**Hand-over after the visit to a marine research institute's vehicle team**

They build and run their own deep-sea remotely operated vehicles. They want a hydraulic manipulator arm for the bow, to take samples, set down instruments and work valves. A pilot steers it with a master arm. They need ten a year.

**Work**
- Six axes and a gripping hand; every axis reports its position.
- Fingertips at least 1.65 m out from the slew axis.
- Carries 65 kg, weighed in air, at full reach, and lifts it from 0.7 m below the deck it stands on.
- Slews through 100°, and swings the bent hand 80° to either side about the forearm's axis.
- The hand takes objects up to 120 mm, round ones too, wet, at a friction of 0.2. It turns them endlessly with 250 N·m.

**Place**
- Seawater at 2 °C, down to 7,000 m.
- Folded, it goes into a slot 170 mm wide and 1.25 m high above the deck.
- At most 95 kg in air, with oil and hoses.
- Deck bolts, fixed: six M12 from below, in three pairs at 80 mm pitch, 80 mm across. Two 10 mm dowels sit on the centreline, 100 mm apart, the first level with the front pair.

**Supply, fixed**
- The vehicle's valve pack gives 21 MPa and up to 19 L/min of thin oil through fourteen hoses. It holds the servo valves, and lock valves that trap the oil when the supply stops.
- Its compensator keeps sensor tubes full of oil, just above sea pressure. Sensors get 12 V.

**Money and maker**
- Build cost aim: €60,000 an arm, without the valve pack.
- The maker is a small-batch machine shop that also hardens and grinds. It has no gun drill, and no precipitation-hardening stainless in store.

---

## What 65 kg asks of each joint

The load weighs 638 N. With the arm stretched level it hangs 1.74 m from the shoulder pin: 638 × 1.74 = 1,110 N·m. The arm's own weight adds about 540. Lifting from below the deck is harder, because a crank loses lever towards the end of its travel.

| Joint | Needs, N·m | Gives there, N·m |
|---|---|---|
| Slew | 300, to bring 285 kg·m² to 30°/s in 0.5 s | 440 at its weaker end |
| Shoulder, full reach | 1,650 | 2,970 |
| Shoulder, lowest, hand held out level | 1,340 | 1,440 |
| Elbow | 690 | 880, folded and pulling |
| Forearm roll, hand bent square | 280 | 340 |
| Wrist pitch | 280 | 440 at its weaker end |
| Wrist rotation | 250 | 290 |

## Choosing drives for a 170 mm slot

| Choice | Option | At the brief's limits | Verdict |
|---|---|---|---|
| Shoulder, elbow | Cylinder and crank inside the link | 60 mm bore in an arm 108 mm wide | taken |
| | Helical rotary actuator on the pin | 4.9 times the roll joint's torque scales its 140 mm drum to about 240 mm | too big |
| Forearm roll | Cylinder and crank | 160° ends 10° from dead centre; 280 N·m from a 40 mm cylinder asks a crank of about 86 mm | sweeps over 170 mm |
| | Helical actuator | 36 mm of piston travel gives 180° | taken |
| Hand | Scissor jaws, 160 mm long | open 120 mm, each leans 22°; tan 22° = 0.40, above the friction of 0.2 | pushes round objects out |
| | Parallel fingers | faces stay square to the grip | taken |

The elbow pin stands 123 mm off the forearm's axis. The drum's 70 mm radius and the arm's 38 mm nose need 108 mm to lie side by side. An in-line elbow can't fold flat. The price is that the elbow, with 120° of travel, never straightens.

## Cylinders and pivots

The shoulder cylinder pushes with 0.95 × 21 × 2,827 mm² = 56 kN on a 54 mm crank. At the lowest position the lever is 25.5 mm, which sets the 60 mm bore. The elbow has a 56 mm bore. Slew and wrist pitch share one 40 mm cylinder, so one set of jigs serves both.

Where it holds pressure, and apart from two blind screw holes that leave 4.7 mm, the shoulder barrel is thinnest on its belly: 5.5 mm at the port groove, so 21 × 30.5 / 5.5 = 116 MPa. The large pins are 25 mm. At stall, 59.4 kN on two 20 mm bushes gives 59 MPa.

## Arm and base

Two 16 mm side plates and a back plate hold both large cylinders between them. A 270 mm belly plate closes the middle to a box against twist. Dowels carry the seams' shear. The side plate is the same for left and right, turned end for end. In stainless the two would add about 17 kg, past the 95 kg limit, so the arm's structure is aluminium.

The tilting moment, about 1,770 N·m, reaches the base through its top and bottom plates, 97 mm apart: 18 kN each. Two 20 mm dowels take the top's share into a bulkhead. When the shoulder stalls, the bulkhead's notches may reach about 276 MPa, the yield of 6061-T6. A thicker wall would ask a longer base and a longer rod eye, since the slew cylinder passes 1 mm behind it. So the base frame is duplex stainless 2205: it yields at 450 MPa, which leaves a factor of 1.6, and it adds 5.3 kg.

## Oil through a turning forearm

The roll piston is a ring of 92 by 66 mm: 21 × 3,226 mm² = 68 kN. With 72 mm of travel per turn that is 776 N·m before friction. We count on 44 %, hence 340.

Two taper bearings carry the shaft. Both seals of the lower chamber run on one 66 mm land, so its pressure doesn't pull on the shaft. The upper chamber's does: 21 MPa between 66 and 40 mm is 45 kN, and the shaft's screw adds about half of the piston's 68 kN. The upper bearing takes both.

Six oil paths pass the joint through a fixed shaft with ring grooves and seven seals. Its galleries are 194 mm long. Without a gun drill they are drilled from both ends and plugged.

## Wrist and hand

Endless rotation calls for a motor. A bought gerotor set of 100 cm³ gives 21 × 100 / 2π = 334 N·m, 290 after losses, with no gearbox. A short cardan shaft follows its orbiting rotor. The driven sleeve, which is also the claw's cylinder, runs in a needle bearing, a tail bush and two thrust bearings.

The claw piston pulls with 17.6 kN and gives 2.2 kN a finger when nearly shut, its weakest point. Friction then holds 2 × 0.2 × 2.2 = 0.88 kN, against 0.64.

## Materials and processes at ten a year

Patterns and dies don't pay at this number, so everything is made from stock bar, tube and plate.

| Pieces | Material | Process, and what it asks |
|---|---|---|
| Base frame | duplex stainless 2205, PTFE-coated | milled from bar; coated because it touches aluminium |
| Base top and covers, yoke, arm plates, elbow head, forearm, wrist cases | aluminium 6061-T6, anodised | milled or turned, flat covers laser-cut; corners to cutter radii, paired bores in line |
| Barrels, distribution shaft, fingers | stainless 316 | turned or milled; barrels honed after their flats are milled |
| Rods, pins, screw shaft, claw cylinder, claw body and links | stainless 420, plated | turned, milled or laser-cut; hardened, then ground; rods left 0.13 mm under size for the plating |
| Pistons, glands | phosphor bronze | turned; the roll piston's helices cut afterwards |
| Hose saddles, yoke clamp, spacers | acetal | laser-cut or turned |
| Cardan shaft | 42CrMo4 | turned, heads hobbed |
| Needle raceway | 100Cr6 | turned, hardened, ground |

The 420 replaces the precipitation-hardening grade that the store lacks. It resists the sea less well, so it is plated, and twelve zinc anodes guard the arm.

Bought: gerotor set, bearings, bushes, seals, sensors, fittings, hoses, anodes and screws.

## Hoses that bend and don't slide

Fourteen DN3 and DN4 hoses start at the base's rear wall. Two stay there for slew. Twelve and the sensor trunk cross the shoulder in a free loop, 285 mm between a clamp on the yoke and one in the arm. Between the clamps they only bend. Sensors sit in oil, so no room holds air at 70 MPa.

## Assembly and service

Bushes go in first, then the four cylinders are built. Yoke and slew cylinder go into the base before its top closes. The upper arm is pinned on, then the elbow head with its finished roll actuator, the forearm, and the wrist with the claw. The shoulder hoses are clamped in the upper arm as it is built. The yoke's clamp, already on, is opened to take them last, with the arm lowered. Side covers open the base; screwed plugs open the way to the elbow's rod pin.

## Check against the brief

| Target | Verdict |
|---|---|
| Reach 1.65 m | met: 1.85 m, fingers closed |
| 65 kg at full reach | met by the sums above |
| 65 kg from 0.7 m below deck | met at low speed with the hand hanging, 1.2 m down: 638 × 1.0 m and 450 for the arm make 1,090 of 1,440 N·m. Held out level, 0.8 m down, it leaves 7 % before the bushes' friction and the port valves' loss: to be tested; if it fails, the shoulder needs a longer crank and stroke |
| Slew 100°; bent hand swung 80° each way | met: 120°; 90° |
| 120 mm objects, round, friction 0.2 | met: 140 mm; 0.88 kN held |
| 250 N·m, endless | met by the drive at low speed if the spindle's seals take less than 40 of the motor's rated 290: to be tested. At full speed and depth the hoses lose about 5.1 MPa: 290 × 15.9 / 21 = 220, missed, so it must turn slower there or get larger hoses. Missed on smooth round objects: at 120 mm, 3.7 kN a finger slips at 2 × 0.2 × 3,700 × 0.06 = 89 N·m; holding 250 asks 10.4 kN. To the buyer: is it needed there, or only on handles? |
| Slot 170 mm × 1.25 m | met: 146 mm over the elbow's anode, 1.12 m |
| 95 kg | met as drawn: 90.3 kg by the model. The valves still to come at the ports have 4.7 kg left: add up their mass before release, and weigh the first arm |
| Six axes report position | met: six sensors |
| 7,000 m, 2 °C | to be tested |
| Load held when supply stops | with sound hoses, to be tested: no brakes, only the pack's lock valves. Missed when a hose bursts, which bypasses them and drops the load: shoulder, elbow, forearm roll, wrist pitch and claw need pilot-operated check valves at their ports, at some loss of pressure, each with a relief valve into the drain, since oil locked in at 7,000 m would reach the surface at 70 MPa. Whether they fit among the hoses is still to be checked |
| Deck bolts, valve pack | met: six M12 at 80 × 80 mm, two 10 mm dowels 100 mm apart; fourteen ports, and all drives at full speed draw about 15 of 19 L/min |
| €60,000 | not costed: shop hours and bought parts must be added up before release; stock material, the shared cylinder, the common side plate and the bought motor serve it |

Weak spots, all open but the last, which the brief allows:
- At full speed the hoses lose an estimated 2 MPa at the shoulder, and about three times that at full depth, where the lowest position's 1,440 N·m falls to about 1,000. Heavy lifts from below must be slow.
- The base's bulkhead carries the whole arm, and the 276 MPa in its notches is an estimate. Strain gauges on the first base must show less than 300 MPa there with the shoulder stalled, a factor of 1.5 to yield.
- The cardan's blends are highly stressed at stall: 334 N·m in its 16.6 mm waist is 372 MPa of shear, before the notch. Its hardening isn't specified yet; that and its fatigue life must be settled before release. The roll joint's efficiency and its upper bearing need a bench test: 280 N·m asks 36 %, and the bearing's 79 kN must be set against its static rating.
- Stowed, the tightest shoulder hose may bend below three diameters. Check the lay on the first arm, and set the loop's clamps further apart until it keeps the hose maker's least radius: a kinked hose can burst at 21 MPa.
- The claw has no position sensor; the brief asks one only of the six axes.

## What could still burst a hose or drop the arm

The model that follows has neither the valves at the ports nor a longer hose loop yet. Both hold up its release; the grip on round objects waits for the buyer's answer. So does this: the pack's lock valves also trap oil at depth; do they relieve it on the way up, before it passes the rod seals' 25 MPa, and then the hoses' 32 to 40?

design.py (build123d, millimetres) builds the pieces and their assembly, and ends with product, the parts list, where each made piece names the folder of its shop programs. Part 1 of 4:

FILE: design.py
"""Seven-function servo-hydraulic deep-sea manipulator: six axes and a parallel claw, 21 MPa, 7,000 m."""

from math import acos, asin, atan2, cos, degrees, hypot, pi, radians, sin, sqrt, tan
from types import SimpleNamespace as Sizes

from build123d import *


# ---- Axes, and the pose in which the arm is stowed
SHOULDER = (-90, 130)  # x and z of the shoulder pin; the azimuth axis is z
UPPER_ARM, ELBOW_OFFSET, FOREARM = 900, 123, 512
ARM_LEAN, FOREARM_LEAN, WRIST_BEND, CLAW_ROLL, CLAW_OPEN = 1.5, 5.5, 32, 14, 50
BIG_ANCHOR, BIG_CRANK, LIFT_CRANK = 285, 52, 54  # pivot to anchor pin; pivot to rod pin at the elbow and at the shoulder
SMALL_ANCHOR, SMALL_CRANK = 248, 48
SHOULDER_CRANK, ELBOW_CRANK, AZIMUTH_CRANK, WRIST_CRANK = 143, 21, 84, 96  # degrees from the anchor
SMALL_SWEEP, TRAVEL, ROLL_TRAVEL = 24, 120, 180  # a small crank starts 24 degrees from its anchor
PRESSURE, PAYLOAD = 21, 65  # MPa, kg

# ---- Pivots
PIN, PIN_HEAD, SMALL_PIN_HEAD = 20, 26, 23
ARM_PIN = Sizes(d=25, head=28, elbow_head=30, seat=28, flange=35)  # shoulder, elbow and their two cylinders; but for the heads
AZIMUTH_PIN = Sizes(d=ARM_PIN.d, head=31, seat=ARM_PIN.seat, waist=19, waist_half=11, taper=6)  # the rod's lock nut passes its waist
HEAD_HEIGHT, WASHER_HEIGHT, PIN_PLAY, END_PLAY = 3, 4, 0.06, 0.1
PIN_KEY = Sizes(size=6, depth=5)  # hexagon socket in a sunk head
BUSH_SEAT, BUSH_FLANGE, BUSH_LIP, EYE_BUSH = 23, 30, 1.5, 15
BUSHES = {"Flanged bush": 10, "Long bush": 20}  # length under the flange, on the 20 mm pins
LARGE_BUSHES = {"Short bush": 10, "Middle bush": 15, "Arm bush": 20, "Azimuth bush": 20}  # on the 25 mm pins: 59 MPa with the shoulder stalled
GAP = BUSH_LIP + END_PLAY
LEAD_IN, SLIDE, CLEARED = 0.5, 0.08, 0.1  # chamfer; play on the diameter of spigots and pistons; a rotary seal's housing stands so far off
RAMP, RAMP_SLOPE = 1.5, tan(radians(30))  # the lead-in over which a seal enters
ROD_NICKEL, ROD_CHROME, PIN_NICKEL = 0.03, 0.02, 0.015  # thickness of the plating; plated faces are drawn as they are ground, before it
UNDER_PLATE = 2 * (ROD_NICKEL + ROD_CHROME) + 0.03  # rods and spindles are ground so far under size, and are f7 when plated and polished
SEAT_GRIP, RACE_GRIP, BUSH_GRIP, RELIEF = 0.02, 0.04, 0.06, 0.2  # interference of bearing seats, of the needle raceway and of bushes; gap at a face that must not bear
DOWEL_GRIP, PIN_GRIP = 0.01, 0.03  # a hardened m6 dowel in its ground hole; the land that locks a pin in its cheek
BOND = 0.05  # play for epoxy on the diameter of magnets and sensors
PORT, PORT_DEPTH, ELBOW_AXIS, FITTING_LENGTH, FITTING_BODY = 8, 8, 8, 14, 11  # M8x1 hose ports, sealed on their faces
HOSE, LARGE_HOSE = Sizes(d=6, bore=3, ferrule=8.5), Sizes(d=8, bore=4, ferrule=10)  # DN3; DN4 to the wrist's motor
ADAPTOR = Sizes(flats=10, height=5, thread=10, tip=11)  # from a port to a 60 degree cone, M10x1
HOSE_END = Sizes(flats=12, nut=(5.5, 14), length=24)  # its swivel nut tightens on an adaptor without turning the hose
BANJO_KEY = Sizes(size=5, depth=2.5)  # hexagon socket in an elbow's hollow screw
TRUNK, DRAIN, LEAD = 8, 6, 5  # oil-filled tubes that hold the sensors' wires
SOCKET = Sizes(thread=10, flange=13, height=2, spigot=7, spigot_length=6, nose=5, way=6)  # M10x1, for the plugs of those tubes
ANODE = Sizes(d=30, height=10, seat=5)  # one on each link and each cylinder, since the bushes insulate them
SMALL_ANODE = Sizes(d=20, height=8, seat=5)  # on the small cylinders and the claw
COARSE = {3: 0.5, 4: 0.7, 5: 0.8, 6: 1, 8: 1.25, 10: 1.5, 12: 1.75}
NARROW, WIDE = "narrow slipper", "wide slipper"
SEAL_GROOVE = {2: (1.5, 2.8), 2.5: (2, 3.3), NARROW: (2.5, 2.2), WIDE: (3.75, 3.2)}  # an O-ring's cord or a slipper seal's series: depth, width
SLIPPERS = {"Piston seal": (WIDE, False), "Union seal": (NARROW, False), "Land seal": (WIDE, True), "Shaft seal": (NARROW, True)}  # series; whether it seals on its bore
PORT_SEAL_DEPTH = 1.15  # seat of a 1.5 mm cord in a face

# ---- Base
BASE = Sizes(front=59, rear=303, half=69, height=116, plate=16, nose=30, seam=73, post=92, opening=52, wall=18, cover=5, cover_edge=1.5, sink=5)
BULKHEAD = Sizes(edge=0, sill=44, back=108, step=22, nose=4, root_r=10.3)  # the front wall, from side to side; it is thicker round the hoses' window
TOP_BOLTS = [(x, s * y) for x, y in ((67, 60), (294, 56)) for s in (-1, 1)]
TOP_WASHER = Sizes(bore=8.4, d=16, height=1.6)  # ISO 7089
TOP_DOWELS, DOWEL_RISE = [(76, 16, 20, 35), (87, 42, 20, 35), (294, 0, 10, 24)], 12  # x, y, size, length; they carry the tilting moment's shear
TOP_DOWEL_PLAY = {20: 0.03, 10: 0.1}  # in the top, by size
HOSE_WAY = Sizes(y=43, level=40, wide=24, high=40, mouth=71, mouth_top=76)  # a closed window in the bulkhead; its mouth is higher, where the hoses turn up
RISER = Sizes(x=43, y=36.5, length=42, wide=25, edge=1.5)  # the hoses' way up through the top, inside the yoke's sweep
MOUNT_HOLES = [(x, y) for x in (115, 195, 275) for y in (-40, 40)]  # M12 from the vehicle's deck
MOUNT_DOWELS = [(115, 0), (215, 0)]
COVER_SCREWS = [(x, z) for x in (98, 188, 278) for z in (8, 108)]
BASE_PORTS = [*[(s * y, z) for y, z in ((42, 92), (56, 69), (40, 57), (39, 34), (56, 24), (21, 25)) for s in (-1, 1)], (21, 92), (-55, 45)]  # y, z in the rear wall, a spanner's jaw apart
MOTOR_PORTS, AZIMUTH_PORTS = [(56, 69), (42, 92)], [(-42, 92), (21, 92)]  # those of them that feed the wrist's motor, and the azimuth cylinder's cap end and rod end
CONNECTOR = Sizes(trunk=(55, 45), azimuth=(-21, 92), d=12, length=12)
BASE_ANODE = (135, -25)
LARGE_WASHER = Sizes(bore=9, d=28, height=3)  # ISO 7094, on top of the base's two pins
REAR_GUARD = Sizes(half=48, foot=100, top=184, bar=10, thick=10, sill=18, screws=(-30, 30))  # the hose nuts on the top row of ports turn under its foot
AZIMUTH_LEVEL = BASE.height / 2

# ---- Yoke
YOKE = Sizes(front=-54, back=-35, half=58, foot=5, top=103, hub=32, crank_r=18, pivot_r=31, rod_r=27, chin=8, chin_r=6.2, lug=20, root=46, root_r=10.3, anode=(-40, 60))
HOSE_GUARD = Sizes(d=8, bend=28, bow=50, foot=76, flat=27, rise=38, lean=68, run=19, screws=(83, 96))

# ---- Upper arm: z from shoulder to elbow, x toward its back
ARM = Sizes(half=54, inner=38, nose=38, edge=80, back=92, corner=90, round=10, tongue=3, chamfer=1)
ARM_POCKETS = Sizes(columns=((-10, 24), (32, 67)), pitch=86, rib=6, depth=3, r=5, boss=29, panel=1)
ARM_END_POCKETS = [[(-10, 103), (-10, 35), (3, 35), (24, 103)], [(31, 103), (10, 28), (27, 28), (70, 103)]]
ARM_FIXINGS = [(-26, UPPER_ARM / 2 + s * 84) for s in (-1, 1)]  # two small holes beside the label's panel
PIVOT_FIXINGS = [(-12, 19), (12, 19)]  # and two above the shoulder pin
BACK_ROW = 44.5
BACK_SCREWS = [(s * BACK_ROW, UPPER_ARM / 2 + 86 * k) for k in range(-4, 5) if k for s in (-1, 1)]
BACK_DOWELS = [(s * BACK_ROW, UPPER_ARM / 2 + k * ARM_POCKETS.pitch) for k in (-3.5, -1.5, 1.5, 3.5) for s in (-1, 1)]  # they keep the bores in line, and carry the seams' shear when the arm is twisted
BELLY = Sizes(length=270, thick=5, dowel=8, dowel_depth=11, anode=(22, 100))  # its anode lies inside
BELLY_SCREWS = [(y, UPPER_ARM / 2 + 115 * k) for k in (-1, 0, 1) for y in (-46, 46)]
BELLY_DOWELS = [(y, UPPER_ARM / 2 + 84 * k) for k in (-1.5, -0.5, 0.5, 1.5) for y in (-45, 45)]  # like the back's, their holes are reamed through both plates together
SADDLE = Sizes(half=37, height=23, thick=10, span=29, clear=18, screw=33, stations=(330, 570))
JUNCTION = Sizes(length=50, wide=22, high=12, screws=(-19, 19))
INNER_HALF = ARM.inner - GAP
ROD_SLOT, ROD_EYE_HALF = 16.2, 20.5  # half the slot in which a large rod passes its pivot, and half its eye
EYE_ROOM = Sizes(half=ROD_EYE_HALF + GAP, above=26, behind=24, r=8.2)  # the slot is wider round the eye

# ---- Shoulder loop: twelve hoses and the trunk run free for 285 mm from a clamp on the yoke to a clamp in the upper arm.
# With the arm lowered they lie over the shoulder pin; as it rises, the two clamps fold them into an S between the side plates.
CLAMP = Sizes(thick=12, squeezed=0.92, play=0.3, corner_r=1)  # shut, a clamp leaves each stack of lines this share of its height
YOKE_CLAMP = Sizes(x=-41.5, level=144, half=26, split=160, top=171, screw=18, tab=20, tab_depth=3, stacks=[[TRUNK, LARGE_HOSE.d, LARGE_HOSE.d], *[[HOSE.d] * 5] * 2])
ARM_CLAMP = Sizes(station=220, height=24, screw=32.5, sink=7, stacks=[[LARGE_HOSE.d, HOSE.d], [LARGE_HOSE.d, TRUNK], *[[HOSE.d] * 2] * 3, *[[HOSE.d]] * 3])
SHOULDER_LOOP = [  # the yoke clamp's stacks, each from below: a line's stack and layer in the arm's clamp, and the corners of its S in the stowed arm
    {(1, 1): [(0, 1, 17), (-29, 36, 63), (30, 32, 82)], (0, 0): [(-9, 9, 27), (3, 27, 66), (69, 35, 67)], (1, 0): [(-10, 2, 36), (3, 26, 77), (73, 26, 69)]},
    {(4, 1): [(-15, -8, 27), (49, -9, 109), (21, -36, 161)], (5, 0): [(-15, -2, 37), (61, -3, 116), (28, -39, 164)], (4, 0): [(-6, -4, 42), (24, 29, 79), (59, -37, 92)],
     (7, 0): [(0, 0, 50), (43, 28, 83), (74, -37, 78)], (6, 0): [(9, 17, 50), (47, 39, 60), (74, -23, 54)]},
    {(3, 1): [(-14, -14, 24), (-2, -7, 61), (51, -37, 95)], (2, 1): [(-5, -7, 28), (6, -31, 54), (60, -35, 62)], (3, 0): [(0, -13, 34), (18, -31, 62), (74, 14, 62)],
     (0, 1): [(-5, -10, 47), (17, -43, 67), (65, 0, 66)], (2, 0): [(-3, -15, 60), (26, -41, 79), (70, 19, 73)]},
]

# ---- Elbow head and roll actuator: z up the drum from the elbow pin's level, x toward that pin
DRUM = Sizes(r=70, top=26, bottom=-144.5, half=66, face=74, block=-115, blend=12, lug=26, seam=6, seam_width=1.5, seam_depth=1, seam_end=74, saw=50)
HEAD_PLUG, HEAD_ANODE = (76, 3), (50, -85)  # x, z of the blanked earthing point on the near side; of the anode on the far side
LUG_PLUG = Sizes(d=30, pitch=1, length=8, dish=22, key=5)  # closes the way to the elbow's rod pin
ROLL = Sizes(seat=100, bore=92, mouth=101, mouth_z=18, low_shoulder=-114, web=(-113, -104), web_r=3, high_shoulder=-52, hub_seal=-142, feed=-99.5, gallery=11, gallery_angle=345, pins=(-40, -16))
RING_PIN = Sizes(d=12, thread=20, seat=64, dog=5, seal=16, key=8, key_depth=5)
DRUM_BOLTS = Sizes(r=61, count=12, dowel_angle=165)
HELIX = Sizes(lead=144, starts=16, groove=4.65, inner=64, outer=84, depth=3, play=0.2)
SHAFT = Sizes(pilot=-157, face=-154, flange=-145, hub=104, hub_top=-139, shoulder=82, vent=-136.5, cone=-134, seat=70, land=66, land_top=-58, helix=(-52, -6), upper_seat=55,
              thread=50, neck=19.5, top=32, bore=40, bore_top=-68, port_r=26)
RING = Sizes(helix_top=-28, top=-3)
ROLL_PISTON = Sizes(length=63, head=15, outer_from=21, inner_from=47, seals=(9, 4.5), overrun=0.5)
LOW_BEARING = Sizes(d=70, D=100, B=20, C=16, T=20)  # 32914
TOP_BEARING = Sizes(d=55, D=100, B=21, C=18, T=22.75)  # 30211
END_RING_TOP = 41  # the second seam under the cap
DISTRIBUTOR = Sizes(top=55, boss=52, boss_top=59, pilot=48, bottom=-135, bore=9, stub=14, stub_end=-147.5, flat=6, gallery_r=11.5, cross=45.5, upper_feed=36)
TRANSFERS = [-76 - 10 * k for k in range(6)]  # levels of the six ring grooves
CAP_PORTS = [(15, 40), (75, 40), (195, 40), (255, 40), (315, 42), (135, 41), (45, 27), (345, 40)]  # angle, radius; the last two feed the roll
MOTOR_PATHS = (1, 5)  # which of them feed the wrist's motor
CAP = Sizes(r=58, top=76, nose=81, nose_half=50, nose_r=14, skirt=47, wall=3, window=42, window_top=70, post=5, screws=((-48, 0), (0, 48), (0, -48)))
LID = Sizes(d=62, flange=4, top=-141, seal=-153, room=30, scallop=6.5, sockets=(-8, 8))  # shuts the screw shaft's bore and holds the roll's sensor in oil
ROLL_SENSOR = Sizes(D=36, rotor=20, width=7)
ROLL_BOLTS = Sizes(r=64, count=8, start=22.5)

# ---- Forearm: z from the wrist pin up to the drum
FORE = Sizes(r=58.5, half=39, inner=27, flange=10, nose=25, bulge=(42.5, 38), taper=95, floor=48, floor_from=70, room_top=332, room_r=10.5, throat=322, seat=-42, anode=305)  # the anode on the far side
FORE_TOP = FOREARM + SHAFT.face
FORE_VENT = (33, 158)  # x, z of the small hole that lets the air out of the hollow
FORE_POCKETS = Sizes(half=28, depth=2, r=5, panel=(283, 338), first=183, pitch=39, count=4, height=30, slant=33, last=30)
FORE_COVER = Sizes(start=52, tip=-43.5, taper=106, end=346, notch=146, hollow=26, floor=-50, seat=2)
FORE_COVER_SCREWS = [(y, z) for z in (110, 215, 320) for y in (-32.5, 32.5)]

# ---- Wrist: z from the wrist pin toward the claw, x toward its rod pin
WRIST = Sizes(r=61, rear=75, floor=91, plate=(137, 145), spigot=5, room=92, band=159, cone=181, nose_r=42.5, front=229.5, lug=21, ear=16, lug_edge=43, slot=14.5, blend=10, rim_gap=0.4)
WRIST_BOLTS = Sizes(r=54, count=6)
CLAW_FEEDS, CLAW_SPLAY = [(36, 7), (36, -7)], 7  # their elbows point outward by that angle, past the motor's hoses
CLAW_PLUGS = (51.5, 41)  # x of the spot faces over their cross holes
MOTOR_FEEDS = [(7, 0), (-14, 0)]  # in line between the lugs, with room for a spanner all round
WRIST_DRAIN, WRIST_ANODE = (-33, 0), (0, 43)
MOTOR_DOWELS, HOUSING_DOWEL = [(-20, 32), (0, -38)], (0, 39)  # uneven, so that the stack fits one way only
VENTS = [(-32.3, 0), (0, -32.3)]  # from the needle bearing's room back to the drain
BLEED = Sizes(z=172, seat=46.5)  # the small plug on the cone
SLEEVE = Sizes(tail=125, stub=30, step=48, d=54, body=156.5, flange=(230, 238), flange_d=94, floor=163, bore=38, mouth=48, mouth_z=211,
               feeds=(165.5, 200), seals=(161, 183, 204.5))
NEEDLE = Sizes(seat=55, d=60, D=68, housing=67.95, start=209.5, width=12, collar=224, collar_d=68, seal=227)  # HK6012 on its raceway; its seat is 68 R6, as light alloy asks
SNAP_RING = Sizes(groove=69.2, groove_width=2, wide=2.3, thick=1.5)  # SB68, before the needle bearing
TAIL_BUSH = Sizes(D=34, start=138, end=148, play=0.04)  # the spindle's second radial bearing
THRUST = Sizes(D=47, width=4, rear=3, backing=3)  # AXK3047 between thin washers; the rear one has a thick WS81106 toward its nut
WRIST_SENSOR = Sizes(D=64, width=6)
GEROTOR = Sizes(rotor=48, start=99, end=123, orbit=2.5)
SPLINE = Sizes(module=1.25, teeth=16, angle=20, play=0.05, pilot=18, mouth=23, reach=8)  # a socket's teeth reach so far each way from the middle of the cardan's head
CARDAN = Sizes(rear=107, length=42, head=12, waist=16.6, blend=5, nose=10, tip=7.7, end_play=0.3)  # level of the rear head, and from there to the front one

# ---- Claw
CLAW = Sizes(foot=243, foot_d=88, blank=100, half=20.5, slot=10.5, slot_length=76, outer=(35, 253), inner=(12, 263), boss=10.5, spigot=216, bolts=37, dowel=38, widest=60)
CLAW_BOLT_ANGLES, CLAW_DOWEL_ANGLE = (68, 90, 112, 248, 270, 292), 40
LINK = Sizes(length=81, wide=19, thick=6, pin=10, journal=12, play=0.3, bridge=(19, 55), tang=6.1, crank=22, crank_r=9, anode=42)
CRANK_ANGLE = -105  # of the outer link's crank from the link; its lever is longest with the claw about half open
DRIVE_LINK = Sizes(length=20, wide=17, thick=4, pin=10, pin_length=20, spread=10)
CLAW_BUSHES = {"Crank bush": (DRIVE_LINK.pin, 12), "Claw bush": (LINK.pin, 10), "Link bush": (LINK.pin, LINK.thick), "Finger bush": (LINK.journal, 10)}  # bore, length
CLAW_BUSH_WALLS, DOWEL_PLAY = 2, 0.05  # a seat is so much wider than its pin; play of a bush on a dowel
FINGER = Sizes(length=79, tip=11, pad=14, root=13, web=7, tip_half=11, taper_from=22, notch=45, notch_r=4)
CLAW_PISTON = Sizes(length=12, rod=16, thread=12, stroke=24, head=9, corner=5, seal=2)
LINK_HALF = CLAW.half + LINK.play + LINK.thick

# ---- Cylinders: z from the anchor pin toward the rod pin, ports toward +x
LIFT = Sizes(name="Shoulder", bore=60, rod=28, d=92, half=INNER_HALF, ports=42, belly=36, tail=23, floor=40, piston=28, stroke=94, mouth=201, front=207,
             closed=236, thread=64, land=14, rod_thread=20, flange=70, eye=27, seal=4, seat=ARM_PIN.seat, anode=-19)
BIG = Sizes(name="Big", bore=56, rod=25, d=88, half=INNER_HALF, ports=40, belly=34, tail=23, floor=40, piston=30, stroke=90.5, mouth=201, front=207,
            closed=237, thread=60, land=14, rod_thread=20, flange=66, eye=27, seal=3.5, seat=ARM_PIN.seat, anode=-19)  # at the elbow, which it folds by pulling
SMALL = Sizes(name="Small", bore=40, rod=20, d=70, half=FORE.inner - GAP, ports=31, belly=27, tail=19, floor=28, piston=16, stroke=84, mouth=150, front=153,
              closed=204.5, thread=43, land=7, rod_thread=16, flange=50, eye=18, seal=3, seat=BUSH_SEAT, anode=-17)  # azimuth and wrist pitch
CYLINDERS = (LIFT, BIG, SMALL)
BARREL_GUARD = Sizes(start=5, end=200, half=36.2, web=3, lip=5, lip_thick=2, edge=1)
GUARD_SCREWS = [(y, z) for y in (-22, 22) for z in (25, 150)]
FINE, GLAND_NOSE, PORT_OFFSET = 1.5, 3, 11  # pitch of the turned threads
NECK = Sizes(depth=1.1, width=2.5, gap=1.2)  # relief behind a rod's thread; an O-ring in it seals the piston
STROKE_SENSOR = Sizes(thread=14, head=8, flange=20, flange_height=1.5, seal=18, pocket=5, probe=6, length=100, hole=9, magnet=12, magnet_length=4)
ROD_EYE = Sizes(half=8, shank=22, flats=16, end=40, thread=16, rod_tip=24, nut=6, nut_flats=22)  # a narrow lock nut, DIN 80705, passes the pivot's pin at full stroke

HOLES = []  # the hole table: every drilled, tapped, reamed and sunk hole enters itself here


# ================================================================ Geometry of the linkages
def polar(r, angle):
    return r * cos(radians(angle)), r * sin(radians(angle))


def circle_of(r, count, start=0):
    return [polar(r, start + 360 * k / count) for k in range(count)]


def swung(length, angle, about=(0, 0)):
    """x and z of a point that lies at an angle from +z toward +x."""
    return about[0] + length * sin(radians(angle)), about[1] + length * cos(radians(angle))


SHOULDER_ROD_PIN = swung(LIFT_CRANK, ARM_LEAN - SHOULDER_CRANK, SHOULDER)
ELBOW_ROD_PIN = swung(BIG_CRANK, 180 + ARM_LEAN - FOREARM_LEAN + ELBOW_CRANK, (ELBOW_OFFSET, 0))
AZIMUTH_ROD_PIN = polar(SMALL_CRANK, -AZIMUTH_CRANK)
WRIST_ROD_PIN = swung(SMALL_CRANK, 180 - WRIST_CRANK - WRIST_BEND)
ARM_SLANT = degrees(atan2(ARM.back, ARM.corner) - asin(ARM.nose / hypot(ARM.back, ARM.corner)))
BACK_START = ARM.corner - (ARM.back - ARM.edge) / tan(radians(ARM_SLANT))


def crosshead_level(opening):
    """Level of the crosshead's pins when the links stand open by that angle."""
    x, z = swung(LINK.crank, CRANK_ANGLE + opening, CLAW.outer)
    return z - sqrt(DRIVE_LINK.length ** 2 - (x - DRIVE_LINK.spread) ** 2)


CLAW_ROD = crosshead_level(0) - SLEEVE.floor - 0.5  # back of the piston to the crosshead's pins


# ================================================================ Sketches and holes
def section(points):
    """Half section of a turned piece from (radius, z); a third number is the radius of an arc to that point."""
    with BuildSketch(Plane.XZ) as sketch:
        with BuildLine():
            for a, b in zip(points, points[1:] + points[:1]):
                if len(b) == 3:
                    RadiusArc(a[:2], b[:2], b[2])
                elif a[:2] != b:
                    Line(a[:2], b)
        make_face()
    return sketch.sketch


def belt(*wheels):
    """The outline that a belt takes anticlockwise round (x, y, r): r = 0 is a corner, a negative r a hollow."""
    runs = []
    for (x0, y0, r0), (x1, y1, r1) in zip(wheels, wheels[1:] + wheels[:1]):
        out = atan2(y1 - y0, x1 - x0) - acos((r0 - r1) / hypot(x1 - x0, y1 - y0))
        runs.append(((x0 + r0 * cos(out), y0 + r0 * sin(out)), (x1 + r1 * cos(out), y1 + r1 * sin(out))))
    with BuildSketch() as sketch:
        with BuildLine():
            for (a, b), (c, _) in zip(runs, runs[1:] + runs[:1]):
                run = Line(a, b)
                if (Vector(b) - Vector(c)).length > 1e-6:
                    TangentArc(b, c, tangent=run % 1)
        make_face()
    return sketch.sketch


def rounded(corners, r):
    with BuildSketch() as sketch:
        Polygon(*corners, align=None)
        fillet(sketch.vertices(), r)
    return sketch.sketch


def panel(x0, x1, y0, y1, r=0):
    corners = [(x0, y0), (x1, y0), (x1, y1), (x0, y1)]
    return rounded(corners, r) if r else belt(*[(x, y, 0) for x, y in corners])


def slab(sketch, axis, start, end, mode=Mode.ADD):
    """Extrudes a sketch from start to end along an axis. It is drawn in y, z for X; x, z for Y; x, y for Z."""
    plane = {"X": Plane.YZ.offset(start), "Y": Plane.XZ.offset(-start), "Z": Plane.XY.offset(start)}[axis]
    way = {"X": (1, 0, 0), "Y": (0, 1, 0), "Z": (0, 0, 1)}[axis]
    extrude([face.moved(plane.location) for face in sketch.faces()], amount=end - start, dir=way, mode=mode)


def disc(r, x=0, y=0):
    with BuildSketch() as sketch:
        with Locations((x, y)):
            Circle(r)
    return sketch.sketch


def seal_groove(d, z, size, inside=False, clear=0):
    """Points of a seal's groove about z, where a shaft and a bore of size d meet: rising on the shaft, falling in the bore."""
    depth, width = SEAL_GROOVE[size]
    skin, root, half = (d / 2 + clear, d / 2 + depth, -width / 2) if inside else ((d - SLIDE) / 2, d / 2 - depth, width / 2)
    return [(skin, z - half), (root, z - half), (root, z + half), (skin, z + half)]


def port_relief(r, z, depth, half=1.5):
    """Falling points of a groove with sloped flanks, in which a cross hole ends, so that no seal passes its edge."""
    return [(r, z + half + 1), (r + depth, z + half), (r + depth, z - half), (r, z - half - 1)]


def helical_grooves(root, crest, z0, z1, hand, phase=0):
    """The grooves of a multi-start square thread; the first is centred at the angle phase where z = 0."""
    turn, width = hand * 360 / HELIX.lead, 360 * HELIX.groove / HELIX.lead
    with BuildSketch(Plane.XY.offset(z0)) as sketch:
        with BuildLine():
            a, b = (CenterArc((0, 0), r, phase + turn * z0 - width / 2, width) for r in (root, crest))
            Line(a @ 0, b @ 0)
            Line(a @ 1, b @ 1)
        make_face()
    groove = Solid.extrude_linear_with_rotation(sketch.sketch.face(), (0, 0, z0), (0, 0, z1 - z0), turn * (z1 - z0))
    return [groove.rotate(Axis.Z, 360 * k / HELIX.starts) for k in range(HELIX.starts)]


def spline_outline(play=0.0, crown=0.0):
    """Corners of the involute spline, grown by play; crown thins and shortens the teeth."""
    pitch_r, pressure = SPLINE.module * SPLINE.teeth / 2, radians(SPLINE.angle)
    base_r = pitch_r * cos(pressure)
    flank = []
    for r in [pitch_r + rise * SPLINE.module for rise in (-1.25, -0.5, 0.25)] + [pitch_r + SPLINE.module - crown]:
        a = acos(min(base_r / r, 1))
        flank.append((r + play, degrees(pi / 2 / SPLINE.teeth + tan(pressure) - pressure - tan(a) + a + play / r - crown / pitch_r)))
    tooth = [(r, -a) for r, a in flank] + flank[::-1]
    return [polar(r, a + 360 * k / SPLINE.teeth) for k in range(SPLINE.teeth) for r, a in tooth]


def spline_socket():
    with BuildSketch() as sketch:
        Polygon(*spline_outline(SPLINE.play), align=None)
        Circle(SPLINE.pilot / 2)
    return sketch.sketch


def key_outline(across_flats):
    return circle_of(across_flats / sqrt(3), 6)


def key_socket(key, top, depth):
    """A broached hexagon socket on the axis, with room for the chips under it."""
    drilled(facing("+Z", (0, 0, top)), key - 0.1, depth + 1)
    slab(belt(*[(x, y, 0) for x, y in key_outline(key)]), "Z", top - depth, top, Mode.SUBTRACT)


def facing(out, *points):
    """Places on a face, each with its z along the face's outward normal."""
    out = {"+X": (1, 0, 0), "-X": (-1, 0, 0), "+Y": (0, 1, 0), "-Y": (0, -1, 0), "+Z": (0, 0, 1), "-Z": (0, 0, -1)}.get(out, out)
    return [Plane(origin=p, z_dir=out).location for p in points]


def radial(r, angle, z):
    return facing((*polar(1, angle), 0), (*polar(r, angle), z))


class Bore(BasePartObject):
    """A hole of steps (diameter, depth) below each place."""

    def __init__(self, places, steps, kind, **sizes):
        HOLES.extend(Sizes(kind=kind, place=place, d=steps[0][0], depth=steps[-1][1], **sizes) for place in places)
        points, top = [(0, 0)], 0
        for d, depth in steps:
            points += [(d / 2, -top), (0 if kind == "countersink" else d / 2, -depth)]
            top = depth
        points += [(0, -top)] * (kind != "countersink")
        tool = Solid.revolve(Face(Wire.make_polygon([(r, 0, z) for r, z in points])), 360, Axis.Z)
        with Locations(*places):
            super().__init__(tool, mode=Mode.SUBTRACT)


def drilled(places, d, depth, through=False):
    Bore(places, [(d, depth)], "drill", through=through)


def reamed(places, d, depth, through=True):
    Bore(places, [(d, depth)] if through else [(d, depth), (d - 0.1, depth + 1.5)], "ream", through=through, length=depth)


def tapped(places, d, depth, pitch=None, through=False, drill=None):
    pitch = pitch or COARSE[d]
    steps = [(d, depth)] if through else [(d, depth), (d - pitch, drill or depth + 2 * pitch)]
    Bore(places, steps, "tap", through=through, pitch=pitch, length=depth)


def counterbored(places, d, depth):
    Bore(places, [(d, depth)], "counterbore")


def countersunk(places, screw, depth):
    """Seat and clearance hole of an ISO 10642 screw."""
    drilled(places, 1.1 * screw, depth, through=True)
    Bore(places, [(2.24 * screw, 1.12 * screw)], "countersink")


def port(places, passage, depth, through=False):
    """An M8x1 hose port and the passage behind it."""
    tapped(places, PORT, PORT_DEPTH + 1, 1)
    drilled(places, passage, depth, through)


def socket_port(places, passage, depth, through=False):
    """The M10x1 seat of a sensor socket and the way for its wires and oil."""
    tapped(places, SOCKET.thread, PORT_DEPTH + 1, 1)
    drilled(places, passage, depth, through)


def anode_seat(places):
    tapped(places, 4, 6.5)


def sunk_pin_hole(x, z, half, d, head):
    """A pin's hole along y, with room for its head and its washer below the faces."""
    reamed(facing("-Y", (x, -half, z)), d, 2 * half)
    counterbored(facing("-Y", (x, -half, z)) + facing("+Y", (x, half, z)), head + 1, WASHER_HEIGHT)


# ================================================================ Base and yoke
BASE_SIDE, BASE_SPLIT = BASE.half - BASE.cover, BASE.height - BASE.plate
BASE_PINS = [(0, AZIMUTH_PIN.d, AZIMUTH_PIN.head), (SMALL_ANCHOR, PIN, PIN_HEAD)]  # x, size, head


def base_outline():
    b = BASE
    return belt((0, 0, b.nose), (b.front, -b.half, 0), (b.rear, -b.half, 0), (b.rear, b.half, 0), (b.front, b.half, 0))


def cover_seats(level):
    """The recesses of the two side covers, with the row of their screws that lies at a level."""
    for s, out in ((-1, "-Y"), (1, "+Y")):
        slab(panel(BASE.seam, BASE.rear, 0, BASE.height), "Y", s * BASE_SIDE, s * BASE.half, Mode.SUBTRACT)
        tapped(facing(out, *[(x, s * BASE_SIDE, z) for x, z in COVER_SCREWS if z == level]), 5, 11)


HOSE_WINDOW_FOOT, HOSE_WINDOW_TOP = HOSE_WAY.level - (HOSE_WAY.high - HOSE_WAY.wide) / 2, HOSE_WAY.level + HOSE_WAY.high / 2  # centre of its lower round; its crown


def bulkhead_outline():
    """Seen from above; its sill is hollowed where the yoke's crank ends its swing."""
    b, w, r = BASE, BULKHEAD, BULKHEAD.root_r
    wall = belt((b.front, -b.half, 0), (b.post, -b.half, 0), (b.post + r, w.step - r, -r), (w.back - w.nose, w.step + w.nose, w.nose), (w.back, b.half, 0), (b.front, b.half, 0))
    return wall - disc(YOKE.crank_r + 2, *polar(SMALL_CRANK, -SMALL_SWEEP))


def make_base_frame():
    b, wall, way = BASE, BULKHEAD, HOSE_WAY
    with BuildPart() as frame:
        slab(base_outline(), "Z", 0, b.plate)
        slab(bulkhead_outline(), "Z", b.plate, BASE_SPLIT)
        slab(panel(-b.opening, wall.edge, wall.sill, b.height, wall.root_r), "X", b.front, b.post, Mode.SUBTRACT)
        drilled(facing("-X", (b.front, way.y, HOSE_WINDOW_FOOT)), way.wide, wall.back - b.front, through=True)
        for end, top in ((wall.back, HOSE_WINDOW_TOP), (way.mouth, way.mouth_top)):
            slab(belt((way.y, HOSE_WINDOW_FOOT, way.wide / 2), (way.y, top - way.wide / 2, way.wide / 2)), "X", b.front, end, Mode.SUBTRACT)
        slab(panel(b.rear - b.wall, b.rear, -b.half, b.half), "Z", b.plate, BASE_SPLIT)
        cover_seats(b.plate / 2)
        for x, d, head in BASE_PINS:
            reamed(facing("-Z", (x, 0, 0)), d, b.plate)
            counterbored(facing("-Z", (x, 0, 0)), head + 1, b.sink)
        anode_seat(facing("+Z", (*BASE_ANODE, b.plate)))
        tapped(facing("-Z", *[(*p, 0) for p in MOUNT_HOLES]), 12, b.plate, through=True)
        reamed(facing("-Z", *[(*p, 0) for p in MOUNT_DOWELS]), 10, b.plate)
        tapped(facing("+Z", *[(*p, BASE_SPLIT) for p in TOP_BOLTS]), 8, 21)
        for x, y, d, length in TOP_DOWELS:
            reamed(facing("+Z", (x, y, BASE_SPLIT)), d, length - DOWEL_RISE, through=False)
        tapped(facing("+X", *[(b.rear, y, z) for y, z in BASE_PORTS]), PORT, b.wall, 1, through=True)
        tapped(facing("+X", (b.rear, *CONNECTOR.trunk), (b.rear, *CONNECTOR.azimuth)), CONNECTOR.d, b.wall, 1, through=True)
    return frame.part


def make_base_top():
    b = BASE
    with BuildPart() as top:
        slab(base_outline(), "Z", BASE_SPLIT, b.height)
        with BuildSketch() as riser:
            with Locations((RISER.x, RISER.y)):
                SlotOverall(RISER.length, RISER.wide)
        slab(riser.sketch, "Z", BASE_SPLIT, b.height, Mode.SUBTRACT)
        chamfer([edge for face in top.faces().filter_by(Axis.Z) for wire in face.inner_wires() for edge in wire.edges()], RISER.edge)
        cover_seats(b.height - b.plate / 2)
        for x, d, _ in BASE_PINS:
            reamed(facing("-Z", (x, 0, BASE_SPLIT)), d, b.plate)
        drilled(facing("-Z", *[(*p, BASE_SPLIT) for p in TOP_BOLTS]), 9, b.plate, through=True)
        for x, y, d, _ in TOP_DOWELS:
            reamed(facing("-Z", (x, y, BASE_SPLIT)), d + TOP_DOWEL_PLAY[d], DOWEL_RISE + LEAD_IN, through=False)
        tapped(facing("+X", *[(b.rear, y, b.height - b.plate / 2) for y in REAR_GUARD.screws]), 6, 13)
    return top.part


def make_base_cover():
    """Lies in x and z of the base, with its outer face at y = 0."""
    with BuildPart() as cover:
        slab(panel(BASE.seam + 0.3, BASE.rear, 0, BASE.height, 2), "Y", 0, BASE.cover)
        chamfer(cover.faces().sort_by(Axis.Y)[0].edges(), BASE.cover_edge)
        countersunk(facing("-Y", *[(x, 0, z) for x, z in COVER_SCREWS]), 5, BASE.cover)
    return cover.part


def make_rear_guard():
    g = REAR_GUARD
    with BuildPart() as guard:
        slab(panel(-g.half, g.half, g.foot, g.top, 6), "X", 0, g.thick)
        slab(panel(-g.half + g.bar, g.half - g.bar, g.foot + g.sill, g.top - g.bar, 5), "X", 0, g.thick, Mode.SUBTRACT)
        countersunk(facing("+X", *[(g.thick, y, BASE.height - BASE.plate / 2) for y in g.screws]), 6, g.thick)
    return guard.part


YOKE_LOW, YOKE_HIGH = BASE.plate + GAP, BASE.height - BASE.plate - GAP
YOKE_GAP = YOKE_HIGH - YOKE.lug - AZIMUTH_LEVEL  # half the room between its rear lugs


def eye_room(rod_pin, floor):
    """Widens the rod's slot round its eye: open below and toward the front, and closed at x = floor."""
    e, (x, z) = EYE_ROOM, rod_pin
    slab(panel(-e.half, e.half, z - 3 * e.above, z + e.above, e.r), "X", floor, floor + 3 * (x - floor), Mode.SUBTRACT)


YOKE_EYE_FLOOR = SHOULDER_ROD_PIN[0] + EYE_ROOM.behind


def make_yoke():
    k = YOKE
    with BuildPart() as yoke:
        slab(panel(k.front, k.back, k.foot, k.top), "Y", -k.half, k.half)
        cheek = belt((k.front, k.foot, 0), (k.back, k.foot, 0), (k.back, k.top, 0), (k.front + k.chin_r, k.top + k.chin_r, -k.chin_r), (*SHOULDER, k.pivot_r),
                     (*SHOULDER_ROD_PIN, k.rod_r), (k.front - k.chin_r, k.chin, -k.chin_r))
        for s in (-1, 1):
            slab(cheek, "Y", s * ROD_SLOT, s * INNER_HALF)
        eye_room(SHOULDER_ROD_PIN, YOKE_EYE_FLOOR)
        lug = belt((k.front, -k.half, 0), (k.back, -k.half, 0), (k.back + k.root_r, -k.root, -k.root_r), (*AZIMUTH_ROD_PIN, k.crank_r), (0, 0, k.hub), (k.front, k.hub, 0))
        slab(lug, "Z", YOKE_LOW, AZIMUTH_LEVEL - YOKE_GAP)
        slab(lug, "Z", AZIMUTH_LEVEL + YOKE_GAP, YOKE_HIGH)
        reamed(facing("-Y", (SHOULDER[0], -INNER_HALF, SHOULDER[1])), ARM_PIN.seat, 2 * INNER_HALF)
        sunk_pin_hole(*SHOULDER_ROD_PIN, INNER_HALF, ARM_PIN.d, ARM_PIN.head)
        reamed(facing("-Z", (0, 0, YOKE_LOW)), AZIMUTH_PIN.seat, YOKE_HIGH - YOKE_LOW)
        reamed(facing("+Z", (*AZIMUTH_ROD_PIN, YOKE_HIGH)), PIN, YOKE_HIGH - YOKE_LOW)
        counterbored(facing("+Z", (*AZIMUTH_ROD_PIN, YOKE_HIGH)) + facing("-Z", (*AZIMUTH_ROD_PIN, YOKE_LOW)), SMALL_PIN_HEAD + 1, WASHER_HEIGHT)
        for s, out in ((-1, "-Y"), (1, "+Y")):
            tapped(facing(out, *[(GUARD_X, s * k.half, z) for z in HOSE_GUARD.screws]), 5, 10)
        anode_seat(facing("+X", (k.back, *k.anode)))
        groove = (YOKE_CLAMP.tab + CLAMP.play) / 2
        slab(panel(-groove, groove, k.top - YOKE_CLAMP.tab_depth, k.top), "X", k.front, k.back, Mode.SUBTRACT)
        tapped(yoke_clamp_screws(k.top, YOKE_CLAMP.x), 6, 12)
    return yoke.part


GUARD_X, GUARD_FLAT = (YOKE.front + YOKE.back) / 2, 0.4 * HOSE_GUARD.d
GUARD_Y = YOKE.half + GUARD_FLAT / 2


def make_hose_guard():
    g = HOSE_GUARD
    blend, knee = 1.2 * g.d, g.bend * tan(radians(g.lean / 2))
    x, z = swung(knee + g.run + g.bow, g.lean, (GUARD_X, g.foot + g.rise + knee))
    leg = [(GUARD_X, g.foot + g.flat + blend), (GUARD_X, g.foot + g.rise + knee), (x, z)]
    with BuildPart() as guard:
        with BuildLine() as path:
            FilletPolyline(*[(x, -GUARD_Y, z) for x, z in leg], *[(x, GUARD_Y, z) for x, z in leg[::-1]], radius=[g.bend, g.bow, g.bow, g.bend])
        with BuildSketch(Plane((GUARD_X, -GUARD_Y, leg[0][1]))):
            Circle(g.d / 2)
        sweep(path=path.wire())
        for s, out in ((-1, "-Y"), (1, "+Y")):
            with BuildSketch(Plane((GUARD_X, s * GUARD_Y, g.foot + g.flat))) as flat:
                Rectangle(1.96 * g.d, GUARD_FLAT)
            with BuildSketch(Plane((GUARD_X, s * GUARD_Y, leg[0][1]))):
                Circle(g.d / 2)
            loft()
            extrude(flat.sketch, amount=-g.flat)
            drilled(facing(out, *[(GUARD_X, s * (YOKE.half + GUARD_FLAT), z) for z in g.screws]), 5.5, GUARD_FLAT, through=True)
    return guard.part


# ================================================================ Upper arm
def arm_pockets():
    """The shallow pockets of a side plate, the same toward both ends."""
    p = ARM_POCKETS
    with BuildSketch() as pockets:
        for x0, x1 in p.columns:
            for row in (1, 2, 3):
                top = UPPER_ARM / 2 - row * p.pitch - p.rib / 2
                add(panel(x0, x1, top - p.pitch + p.rib, top))
        with Locations((0, BIG_ANCHOR)):
            Circle(p.boss, mode=Mode.SUBTRACT)
        for corners in ARM_END_POCKETS:
            Polygon(*corners, align=None)
        fillet(pockets.vertices(), p.r)
        mirror(about=Plane.XZ.offset(-UPPER_ARM / 2))
    return pockets.sketch


def make_side_plate():
    """Drawn as the near plate; the far one is the same, turned end for end."""
    a, p = ARM, ARM_POCKETS
    with BuildPart() as plate:
        slab(belt((0, 0, a.nose), (a.edge, BACK_START, 0), (a.edge, UPPER_ARM - BACK_START, 0), (0, UPPER_ARM, a.nose)), "Y", -a.half, -a.inner)
        chamfer(plate.faces().sort_by(Axis.Y)[0].edges(), a.chamfer)
        slab(arm_pockets(), "Y", -a.half, -a.half + p.depth, Mode.SUBTRACT)
        reach = p.pitch - p.rib / 2
        slab(panel(p.columns[0][0], p.columns[1][1], UPPER_ARM / 2 - reach, UPPER_ARM / 2 + reach, p.r), "Y", -a.half, -a.half + p.panel, Mode.SUBTRACT)
        reamed(facing("-Y", *[(0, -a.half, z) for z in (0, BIG_ANCHOR, UPPER_ARM - BIG_ANCHOR, UPPER_ARM)]), ARM_PIN.d, a.half - a.inner)
        tapped(facing("+X", *[(a.edge, y, z) for y, z in BACK_SCREWS if y < 0]), 5, 11.5)
        reamed(facing("+X", *[(a.edge, y, z) for y, z in BACK_DOWELS if y < 0]), 6, 10, through=False)
        tapped(facing("-X", *[(-a.nose, y, z) for y, z in BELLY_SCREWS if y < 0]), 5, 10)
        reamed(facing("-X", *[(-a.nose, y, z) for y, z in BELLY_DOWELS if y < 0]), BELLY.dowel, BELLY.dowel_depth, through=False)
        drilled(facing("-Y", *[(x, -a.half, z) for x, z in ARM_FIXINGS]), 4, 6)
        drilled(facing("-Y", *[(x, -a.half, z) for x, z in PIVOT_FIXINGS]), 3, 3)
    return plate.part


BACK_INSIDE = ARM.edge - ARM.tongue


def make_back_plate():
    a, land = ARM, 2
    start = BACK_START + land / tan(radians(ARM_SLANT))
    with BuildPart() as plate:
        slab(panel(a.edge, a.back, -a.half, a.half), "Z", start, UPPER_ARM - start)
        fillet(plate.edges().filter_by(Axis.Z).group_by(Axis.X)[-1], a.round)
        for end, s in ((0, 1), (UPPER_ARM, -1)):
            slab(belt(*[(x, end + s * z, 0) for x, z in ((a.edge, BACK_START), (a.back, BACK_START), (a.back, a.corner))]), "Y", -a.half, a.half, Mode.SUBTRACT)
        slab(panel(BACK_INSIDE, a.edge, -a.inner + 0.05, a.inner - 0.05), "Z", start, UPPER_ARM - start)
        places = facing("+X", *[(a.back, y, z) for y, z in BACK_SCREWS])
        counterbored(places, 10, 6)
        drilled(places, 5.5, a.back - a.edge, through=True)
        reamed(facing("-X", *[(a.edge, y, z) for y, z in BACK_DOWELS]), 6.02, a.back - a.edge)
        tapped(facing("-X", *[(BACK_INSIDE, s * SADDLE.screw, z) for s in (-1, 1) for z in SADDLE.stations]), 4, 8.5)
        counterbored(arm_clamp_screws("+X", a.back), 10, ARM_CLAMP.sink)
        drilled(arm_clamp_screws("-X", BACK_INSIDE), 5.5, a.back - BACK_INSIDE, through=True)
    return plate.part


def make_belly_plate():
    with BuildPart() as plate:
        slab(panel(-ARM.half + 1, ARM.half - 1, -BELLY.length / 2, BELLY.length / 2, 4), "X", -BELLY.thick, 0)
        drilled(facing("-X", *[(-BELLY.thick, y, z - UPPER_ARM / 2) for y, z in BELLY_SCREWS]), 5.5, BELLY.thick, through=True)
        reamed(facing("-X", *[(-BELLY.thick, y, z - UPPER_ARM / 2) for y, z in BELLY_DOWELS]), BELLY.dowel + 0.02, BELLY.thick)
        tapped(facing("-X", *[(-BELLY.thick, 0, z) for z in JUNCTION.screws], (-BELLY.thick, *BELLY.anode)), 4, BELLY.thick, through=True)
    return plate.part


def make_hose_saddle():
    s = SADDLE
    with BuildPart() as saddle:
        slab(panel(-s.height, 0, -s.half, s.half, 1), "Z", -s.thick / 2, s.thick / 2)
        slab(panel(-s.clear, s.clear, -s.span, s.span, 2), "Z", -s.thick / 2, s.thick / 2, Mode.SUBTRACT)
        drilled(facing("-X", (-s.height, -s.screw, 0), (-s.height, s.screw, 0)), 4.5, s.height, through=True)
    return saddle.part


def lanes(stacks):
    """A clamp's window as (from y, to y, height): a lane for each stack of lines, side by side from the far side."""
    widths = [max(stack) + CLAMP.play for stack in stacks]
    edges = [sum(widths) / 2 - sum(widths[:k]) for k in range(len(stacks) + 1)]
    return [(y0, y1, CLAMP.squeezed * sum(stack)) for y0, y1, stack in zip(edges[1:], edges, stacks)]


def clamp_seat(stacks, stack, layer):
    """y of a line in a clamp, its height over its lane's floor, and its height over its lane's middle."""
    y0, y1, height = lanes(stacks)[stack]
    rise = CLAMP.squeezed * (sum(stacks[stack][:layer]) + stacks[stack][layer] / 2)
    return (y0 + y1) / 2, rise, rise - height / 2


def yoke_clamp_screws(z, x=0):
    return facing("+Z", *[(x, s * YOKE_CLAMP.screw, z) for s in (-1, 1)])


def arm_clamp_screws(out, x, z=ARM_CLAMP.station):
    return facing(out, *[(x, s * ARM_CLAMP.screw, z) for s in (-1, 1)])


def make_clamp_post():
    c = YOKE_CLAMP
    with BuildSketch() as outline:
        add(panel(-c.half, c.half, YOKE.top, c.split))
        add(panel(-c.tab / 2, c.tab / 2, YOKE.top - c.tab_depth + CLAMP.play, YOKE.top))
        for y0, y1, height in lanes(c.stacks):
            add(panel(y0, y1, c.level - height / 2, c.split), mode=Mode.SUBTRACT)
        corners = outline.vertices().group_by(Axis.Y)
        fillet(corners[0] + corners[-1], CLAMP.corner_r)
    with BuildPart() as post:
        slab(outline.sketch, "X", -CLAMP.thick / 2, CLAMP.thick / 2)
        drilled(yoke_clamp_screws(c.split), 6.6, c.split - YOKE.top, through=True)
    return post.part


def make_clamp_cap():  # its tongue enters the post and presses on the lines
    c, window = YOKE_CLAMP, lanes(YOKE_CLAMP.stacks)
    tongue = window[0][1] - CLAMP.play / 2
    with BuildSketch() as outline:
        add(panel(-c.half, c.half, c.split, c.top, CLAMP.corner_r))
        for y0, y1, height in window:
            add(panel(max(y0, -tongue), min(y1, tongue), c.level + height / 2, c.split))
    with BuildPart() as cap:
        slab(outline.sketch, "X", -CLAMP.thick / 2, CLAMP.thick / 2)
        drilled(yoke_clamp_screws(c.top), 6.6, c.top - c.split, through=True)
    return cap.part


def make_arm_clamp():  # it fits between the side plates and presses the lines on the back plate
    c, half = ARM_CLAMP, ARM.inner - CLAMP.play / 2
    with BuildSketch() as outline:
        add(panel(-c.height, 0, -half, half, CLAMP.corner_r))
        for y0, y1, height in lanes(c.stacks):
            add(panel(-height, 0, y0, y1), mode=Mode.SUBTRACT)
    with BuildPart() as clamp:
        slab(outline.sketch, "Z", -CLAMP.thick / 2, CLAMP.thick / 2)
        tapped(arm_clamp_screws("+X", 0, 0), 5, 10)
    return clamp.part


# ================================================================ Cylinders
def gland_start(c):
    return c.floor + c.piston + c.stroke

def gland_thread(c):
    """From and to of the thread between barrel and gland."""
    return gland_start(c) + GLAND_NOSE + c.land + 3, c.mouth


def barrel_ports(c):
    """Mouths of the cap-end port, the rod-end port and the sensor's socket."""
    return (c.ports, PORT_OFFSET, c.floor + 2), (c.ports, -PORT_OFFSET, gland_start(c) + 1), (c.ports, 0, c.floor - STROKE_SENSOR.head - 2)


def sensor_seat(c):
    """Steps (diameter, level) in the barrel's floor: for the sensor's flange, its O-ring, its thread and the oil-filled pocket behind it."""
    s, under = STROKE_SENSOR, c.floor - STROKE_SENSOR.flange_height
    return [(s.flange + 0.2, under), (s.seal, under - PORT_SEAL_DEPTH), (s.thread, c.floor - s.head - 1), (s.thread - 1, c.floor - s.head - s.pocket)]


def barrel_section(c):
    r, bore, thread, start = c.d / 2, c.bore / 2, c.thread / 2, gland_thread(c)[0]
    points = [(0, -c.tail), (r - 8, -c.tail), (r, -c.tail + 8), (r, c.mouth - 1), (r - 1, c.mouth), (thread + LEAD_IN, c.mouth), (thread, c.mouth - LEAD_IN),
              (thread, start), (thread + 0.2, start), (thread + 0.2, start - 2.5), (bore + LEAD_IN, start - 2.5), (bore, start - 3.5),
              *port_relief(bore, barrel_ports(c)[1][2], 0.5, half=2), (bore, c.floor)]
    for d, level in sensor_seat(c):
        points += [(d / 2, points[-1][1]), (d / 2, level)]
    return points + [(0, points[-1][1])]


def make_barrel(c):
    with BuildPart() as barrel:
        revolve(section(barrel_section(c)), axis=Axis.Z)
        slab(panel(-c.belly, c.ports, -c.half, c.half), "Z", -c.tail, c.mouth, Mode.INTERSECT)
        reamed(facing("-Y", (0, -c.half, 0)), c.seat, 2 * c.half)
        anode_seat(facing("-Z", (c.anode, 0, -c.tail)))
        cap_end, rod_end, socket = barrel_ports(c)
        port(facing("+X", cap_end, rod_end), HOSE.bore, c.ports - sqrt(c.bore ** 2 / 4 - (PORT_OFFSET + 2) ** 2), through=True)
        socket_port(facing("+X", socket), SOCKET.way, c.ports - 4, through=True)
        if c is not SMALL:
            tapped(facing("-X", *[(-c.belly, y, z) for y, z in GUARD_SCREWS]), 4, 6.5)
    return barrel.part


def make_shoulder_barrel():
    return make_barrel(LIFT)


def make_big_barrel():
    return make_barrel(BIG)


def make_small_barrel():
    return make_barrel(SMALL)


def make_barrel_guard():
    """A shallow channel; x = 0 on the barrel's belly."""
    g = BARREL_GUARD
    with BuildPart() as guard:
        slab(panel(-g.web, g.lip, -g.half, g.half), "Z", g.start, g.end)
        chamfer(guard.faces().sort_by(Axis.X)[0].edges(), g.edge)
        slab(panel(0, g.lip, -g.half + g.lip_thick, g.half - g.lip_thick), "Z", g.start, g.end, Mode.SUBTRACT)
        countersunk(facing("-X", *[(-g.web, y, z) for y, z in GUARD_SCREWS]), 4, g.web)
    return guard.part


ROD_SEAL, WIPER = 5, (3, 3.5)  # width of the seal's groove; depth and width of the wiper's


def gland_levels(c):
    """Where the O-ring, the rod seal and the wiper lie."""
    return gland_start(c) + GLAND_NOSE + c.land / 2 - 0.3, c.front - 16, c.front - 5


def gland_bore(rod, front, wiper, seal, depth):
    """Falling points of the grooves for the wiper and the rod seal. The room between the two is packed with grease, and holds no air."""
    return [(rod + 1, front), (rod + 1, wiper + WIPER[1]), (rod + WIPER[0], wiper + WIPER[1]), (rod + WIPER[0], wiper), (rod, wiper),
            (rod, seal + ROD_SEAL), (rod + depth, seal + ROD_SEAL), (rod + depth, seal), (rod, seal)]


def gland_section(c):
    rod, bore, thread, z0 = c.rod / 2, (c.bore - SLIDE) / 2, c.thread / 2, gland_start(c)
    ring, seal, wiper = gland_levels(c)
    start = gland_thread(c)[0]
    return [(rod + LEAD_IN, z0), (bore - 4, z0), (bore - 4, z0 + GLAND_NOSE), (bore - 0.4, z0 + GLAND_NOSE), (bore, z0 + GLAND_NOSE + 0.4), *seal_groove(c.bore, ring, 2.5),
            (bore, start), (thread - 1, start), (thread, start + 1), (thread, c.mouth - 2.2), (thread - 1.1, c.mouth - 2.2), (thread - 1.1, c.mouth),
            (c.flange / 2, c.mouth), (c.flange / 2, c.front - 1), (c.flange / 2 - 1, c.front), *gland_bore(rod, c.front, wiper, seal, c.seal), (rod, z0 + LEAD_IN)]


def make_gland(c):
    with BuildPart() as gland:
        revolve(section(gland_section(c)), axis=Axis.Z)
        drilled(facing("+Z", *[(*p, c.front) for p in circle_of(c.rod / 2 + 7, 4, 45)]), 4, 4)  # for a pin spanner
    return gland.part


def make_shoulder_gland():
    return make_gland(LIFT)


def make_big_gland():
    return make_gland(BIG)


def make_small_gland():
    return make_gland(SMALL)


def piston_section(bore, length, thread):
    """z from its back; the step there keeps the cap-end port open when the rod is fully in."""
    r, seat, step = (bore - SLIDE) / 2, thread / 2 - NECK.depth + NECK.gap, length - NECK.width
    return [(thread / 2 + LEAD_IN, 0), (r - 3, 0), (r - 3, 3), (r - LEAD_IN, 3), (r, 3 + LEAD_IN), *seal_groove(bore, length / 2 + 1.5, WIDE),
            (r, length - LEAD_IN), (r - LEAD_IN, length), (seat + 0.3, length), (seat, length - 0.3), (seat, step), (thread / 2, step), (thread / 2, LEAD_IN)]


def make_piston(bore, length, thread):
    with BuildPart() as piston:
        revolve(section(piston_section(bore, length, thread)), axis=Axis.Z)
        drilled(facing("-Z", *[(*p, 0) for p in circle_of((bore + thread) / 4 - 1.5, 2)]), 3, 4)  # for a pin spanner
    return piston.part


def make_shoulder_piston():
    return make_piston(LIFT.bore, LIFT.piston, LIFT.rod_thread)


def make_big_piston():
    return make_piston(BIG.bore, BIG.piston, BIG.rod_thread)


def make_small_piston():
    return make_piston(SMALL.bore, SMALL.piston, SMALL.rod_thread)


def rod_neck(thread, rod, z):
    """From the end of a rod's thread to the shoulder at z, on which the piston seats."""
    root, r = thread / 2 - NECK.depth, (rod - UNDER_PLATE) / 2
    return [(thread / 2, z - NECK.width), (root, z - NECK.width), (root, z), (r - 0.3, z), (r, z + 1)]


def rod_tail(c):
    """The piston's end of a rod, from the bottom of the sensor's hole outward; z from the piston's back."""
    s, thread = STROKE_SENSOR, c.rod_thread / 2
    return [(0, s.length + 3), (s.hole / 2, s.length + 3), (s.hole / 2, s.magnet_length), (s.magnet / 2, s.magnet_length), (s.magnet / 2, 0), (thread - 1, 0), (thread, 1),
            *rod_neck(c.rod_thread, c.rod, c.piston)]


def eyed_rod_section(c):
    eye, rod = c.closed - c.floor, (c.rod - UNDER_PLATE) / 2
    return rod_tail(c) + [(rod, eye - sqrt(c.eye ** 2 - rod ** 2)), (c.eye, eye, -c.eye), (6, eye + sqrt(c.eye ** 2 - 36), -c.eye), (0, eye + sqrt(c.eye ** 2 - 36))]


def make_eyed_rod(c):
    eye = c.closed - c.floor
    with BuildPart() as rod:
        revolve(section(eyed_rod_section(c)), axis=Axis.Z)
        slab(panel(-c.d, c.d, -ROD_EYE_HALF, ROD_EYE_HALF), "Z", 0, eye + c.eye, Mode.INTERSECT)
        reamed(facing("-Y", (0, -ROD_EYE_HALF, eye)), c.seat, 2 * ROD_EYE_HALF)
    return rod.part


def make_shoulder_rod():
    return make_eyed_rod(LIFT)


def make_big_rod():
    return make_eyed_rod(BIG)


SMALL_ROD_TIP = SMALL.closed - SMALL.floor - ROD_EYE.rod_tip
SMALL_ROD_SHOULDER = SMALL.closed - SMALL.floor - ROD_EYE.end - ROD_EYE.nut - 3


def small_rod_section():
    rod, thread, z = (SMALL.rod - UNDER_PLATE) / 2, ROD_EYE.thread / 2, SMALL_ROD_SHOULDER
    return rod_tail(SMALL) + [(rod, z - LEAD_IN), (rod - LEAD_IN, z), (thread - 1.1, z), (thread - 1.1, z + 2.5), (thread, z + 2.5),
                              (thread, SMALL_ROD_TIP - 1), (thread - 1, SMALL_ROD_TIP), (0, SMALL_ROD_TIP)]


def make_small_rod():
    with BuildPart() as rod:
        revolve(section(small_rod_section()), axis=Axis.Z)
    return rod.part


def rod_eye_section():
    """z from the pin; the shank points to -z."""
    e, r = ROD_EYE, SMALL.eye
    shank, thread, crown = e.shank / 2, e.thread / 2, sqrt(r ** 2 - 16)
    return [(thread + LEAD_IN, -e.end), (shank - LEAD_IN, -e.end), (shank, -e.end + LEAD_IN), (shank, -sqrt(r ** 2 - shank ** 2)), (r, 0, -r), (4, crown, -r), (0, crown),
            (0, -e.rod_tip + 5), (thread - FINE / 2, -e.rod_tip + 5), (thread - FINE / 2, -e.rod_tip + 2), (thread, -e.rod_tip + 2), (thread, -e.end + LEAD_IN)]


def make_rod_eye():
    e = ROD_EYE
    with BuildPart() as eye:
        revolve(section(rod_eye_section()), axis=Axis.Z)
        for s in (-1, 1):
            slab(panel(-e.shank, e.shank, -e.flats, SMALL.eye), "Y", s * e.half, s * SMALL.eye, Mode.SUBTRACT)
        reamed(facing("-Y", (0, -e.half, 0)), BUSH_SEAT, 2 * e.half)
    return eye.part


# ================================================================ Pins: z = 0 under the head, the shank points to -z
def pin_sizes(head, span, cheek, d=PIN, screw=6, sunk=False, waisted=False):
    """cheek: how thick the wall is that the head bears on. The pin is tight in that wall, so that it can't turn and fret; 0 where a bush lies there."""
    return Sizes(d=d, head=head, span=span, land=max(cheek - 1, 0), screw=screw, sunk=sunk, waisted=waisted)


PINS = {
    "Azimuth pin": pin_sizes(AZIMUTH_PIN.head, BASE.height - BASE.sink, BASE.plate - BASE.sink, AZIMUTH_PIN.d, screw=8, waisted=True),
    "Base pin": pin_sizes(PIN_HEAD, BASE.height - BASE.sink, BASE.plate - BASE.sink, screw=8),
    "Arm pin": pin_sizes(ARM_PIN.head, 2 * ARM.half, ARM.half - ARM.inner, ARM_PIN.d),
    "Elbow pin": pin_sizes(ARM_PIN.elbow_head, 2 * DRUM.half, 0, ARM_PIN.d),
    "Forearm pin": pin_sizes(PIN_HEAD, 2 * FORE.half, FORE.half - FORE.inner),
    "Rod pin": pin_sizes(ARM_PIN.head, 2 * (INNER_HALF - WASHER_HEIGHT), INNER_HALF - EYE_ROOM.half - WASHER_HEIGHT, ARM_PIN.d, sunk=True),
    "Azimuth rod pin": pin_sizes(SMALL_PIN_HEAD, YOKE_HIGH - YOKE_LOW - 2 * WASHER_HEIGHT, YOKE.lug - WASHER_HEIGHT, sunk=True),
    "Wrist rod pin": pin_sizes(SMALL_PIN_HEAD, 2 * (SMALL.half - WASHER_HEIGHT), SMALL.half - WRIST.slot - WASHER_HEIGHT, sunk=True),
}
PIN_THREAD = {6: 14, 8: 15.5}
PIN_WASHERS = {SMALL_PIN_HEAD: "Small pin washer", PIN_HEAD: "Pin washer", ARM_PIN.head: "Arm pin washer", ARM_PIN.elbow_head: "Elbow pin washer"}


def pin_section(p):
    r, tight, end, top = (p.d - PIN_PLAY) / 2, (p.d + PIN_GRIP) / 2, -p.span - END_PLAY, HEAD_HEIGHT
    a, middle = AZIMUTH_PIN, BASE.sink - AZIMUTH_LEVEL
    waist = [(r, middle - a.waist_half - a.taper), (a.waist / 2, middle - a.waist_half), (a.waist / 2, middle + a.waist_half), (r, middle + a.waist_half + a.taper)] * p.waisted
    land = [(r, -p.land), (tight, -p.land), (tight, 0)] if p.land else [(r, 0)]
    return [(0, end), (r - 1, end), (r, end + 1), *waist, *land, (p.head / 2, 0), (p.head / 2, top - LEAD_IN), (p.head / 2 - LEAD_IN, top), (0, top)]


def make_pin(p):
    with BuildPart() as pin:
        revolve(section(pin_section(p)), axis=Axis.Z)
        tapped(facing("-Z", (0, 0, -p.span - END_PLAY)), p.screw, PIN_THREAD[p.screw])
        if p.sunk:
            key_socket(PIN_KEY.size, HEAD_HEIGHT, PIN_KEY.depth)
        if not p.land:
            drilled(facing("+Z", *[(*spot, HEAD_HEIGHT) for spot in circle_of(p.d / 2 - 2, 2)]), 2, 3)  # for a pin spanner
    return pin.part


def make_azimuth_pin():
    return make_pin(PINS["Azimuth pin"])
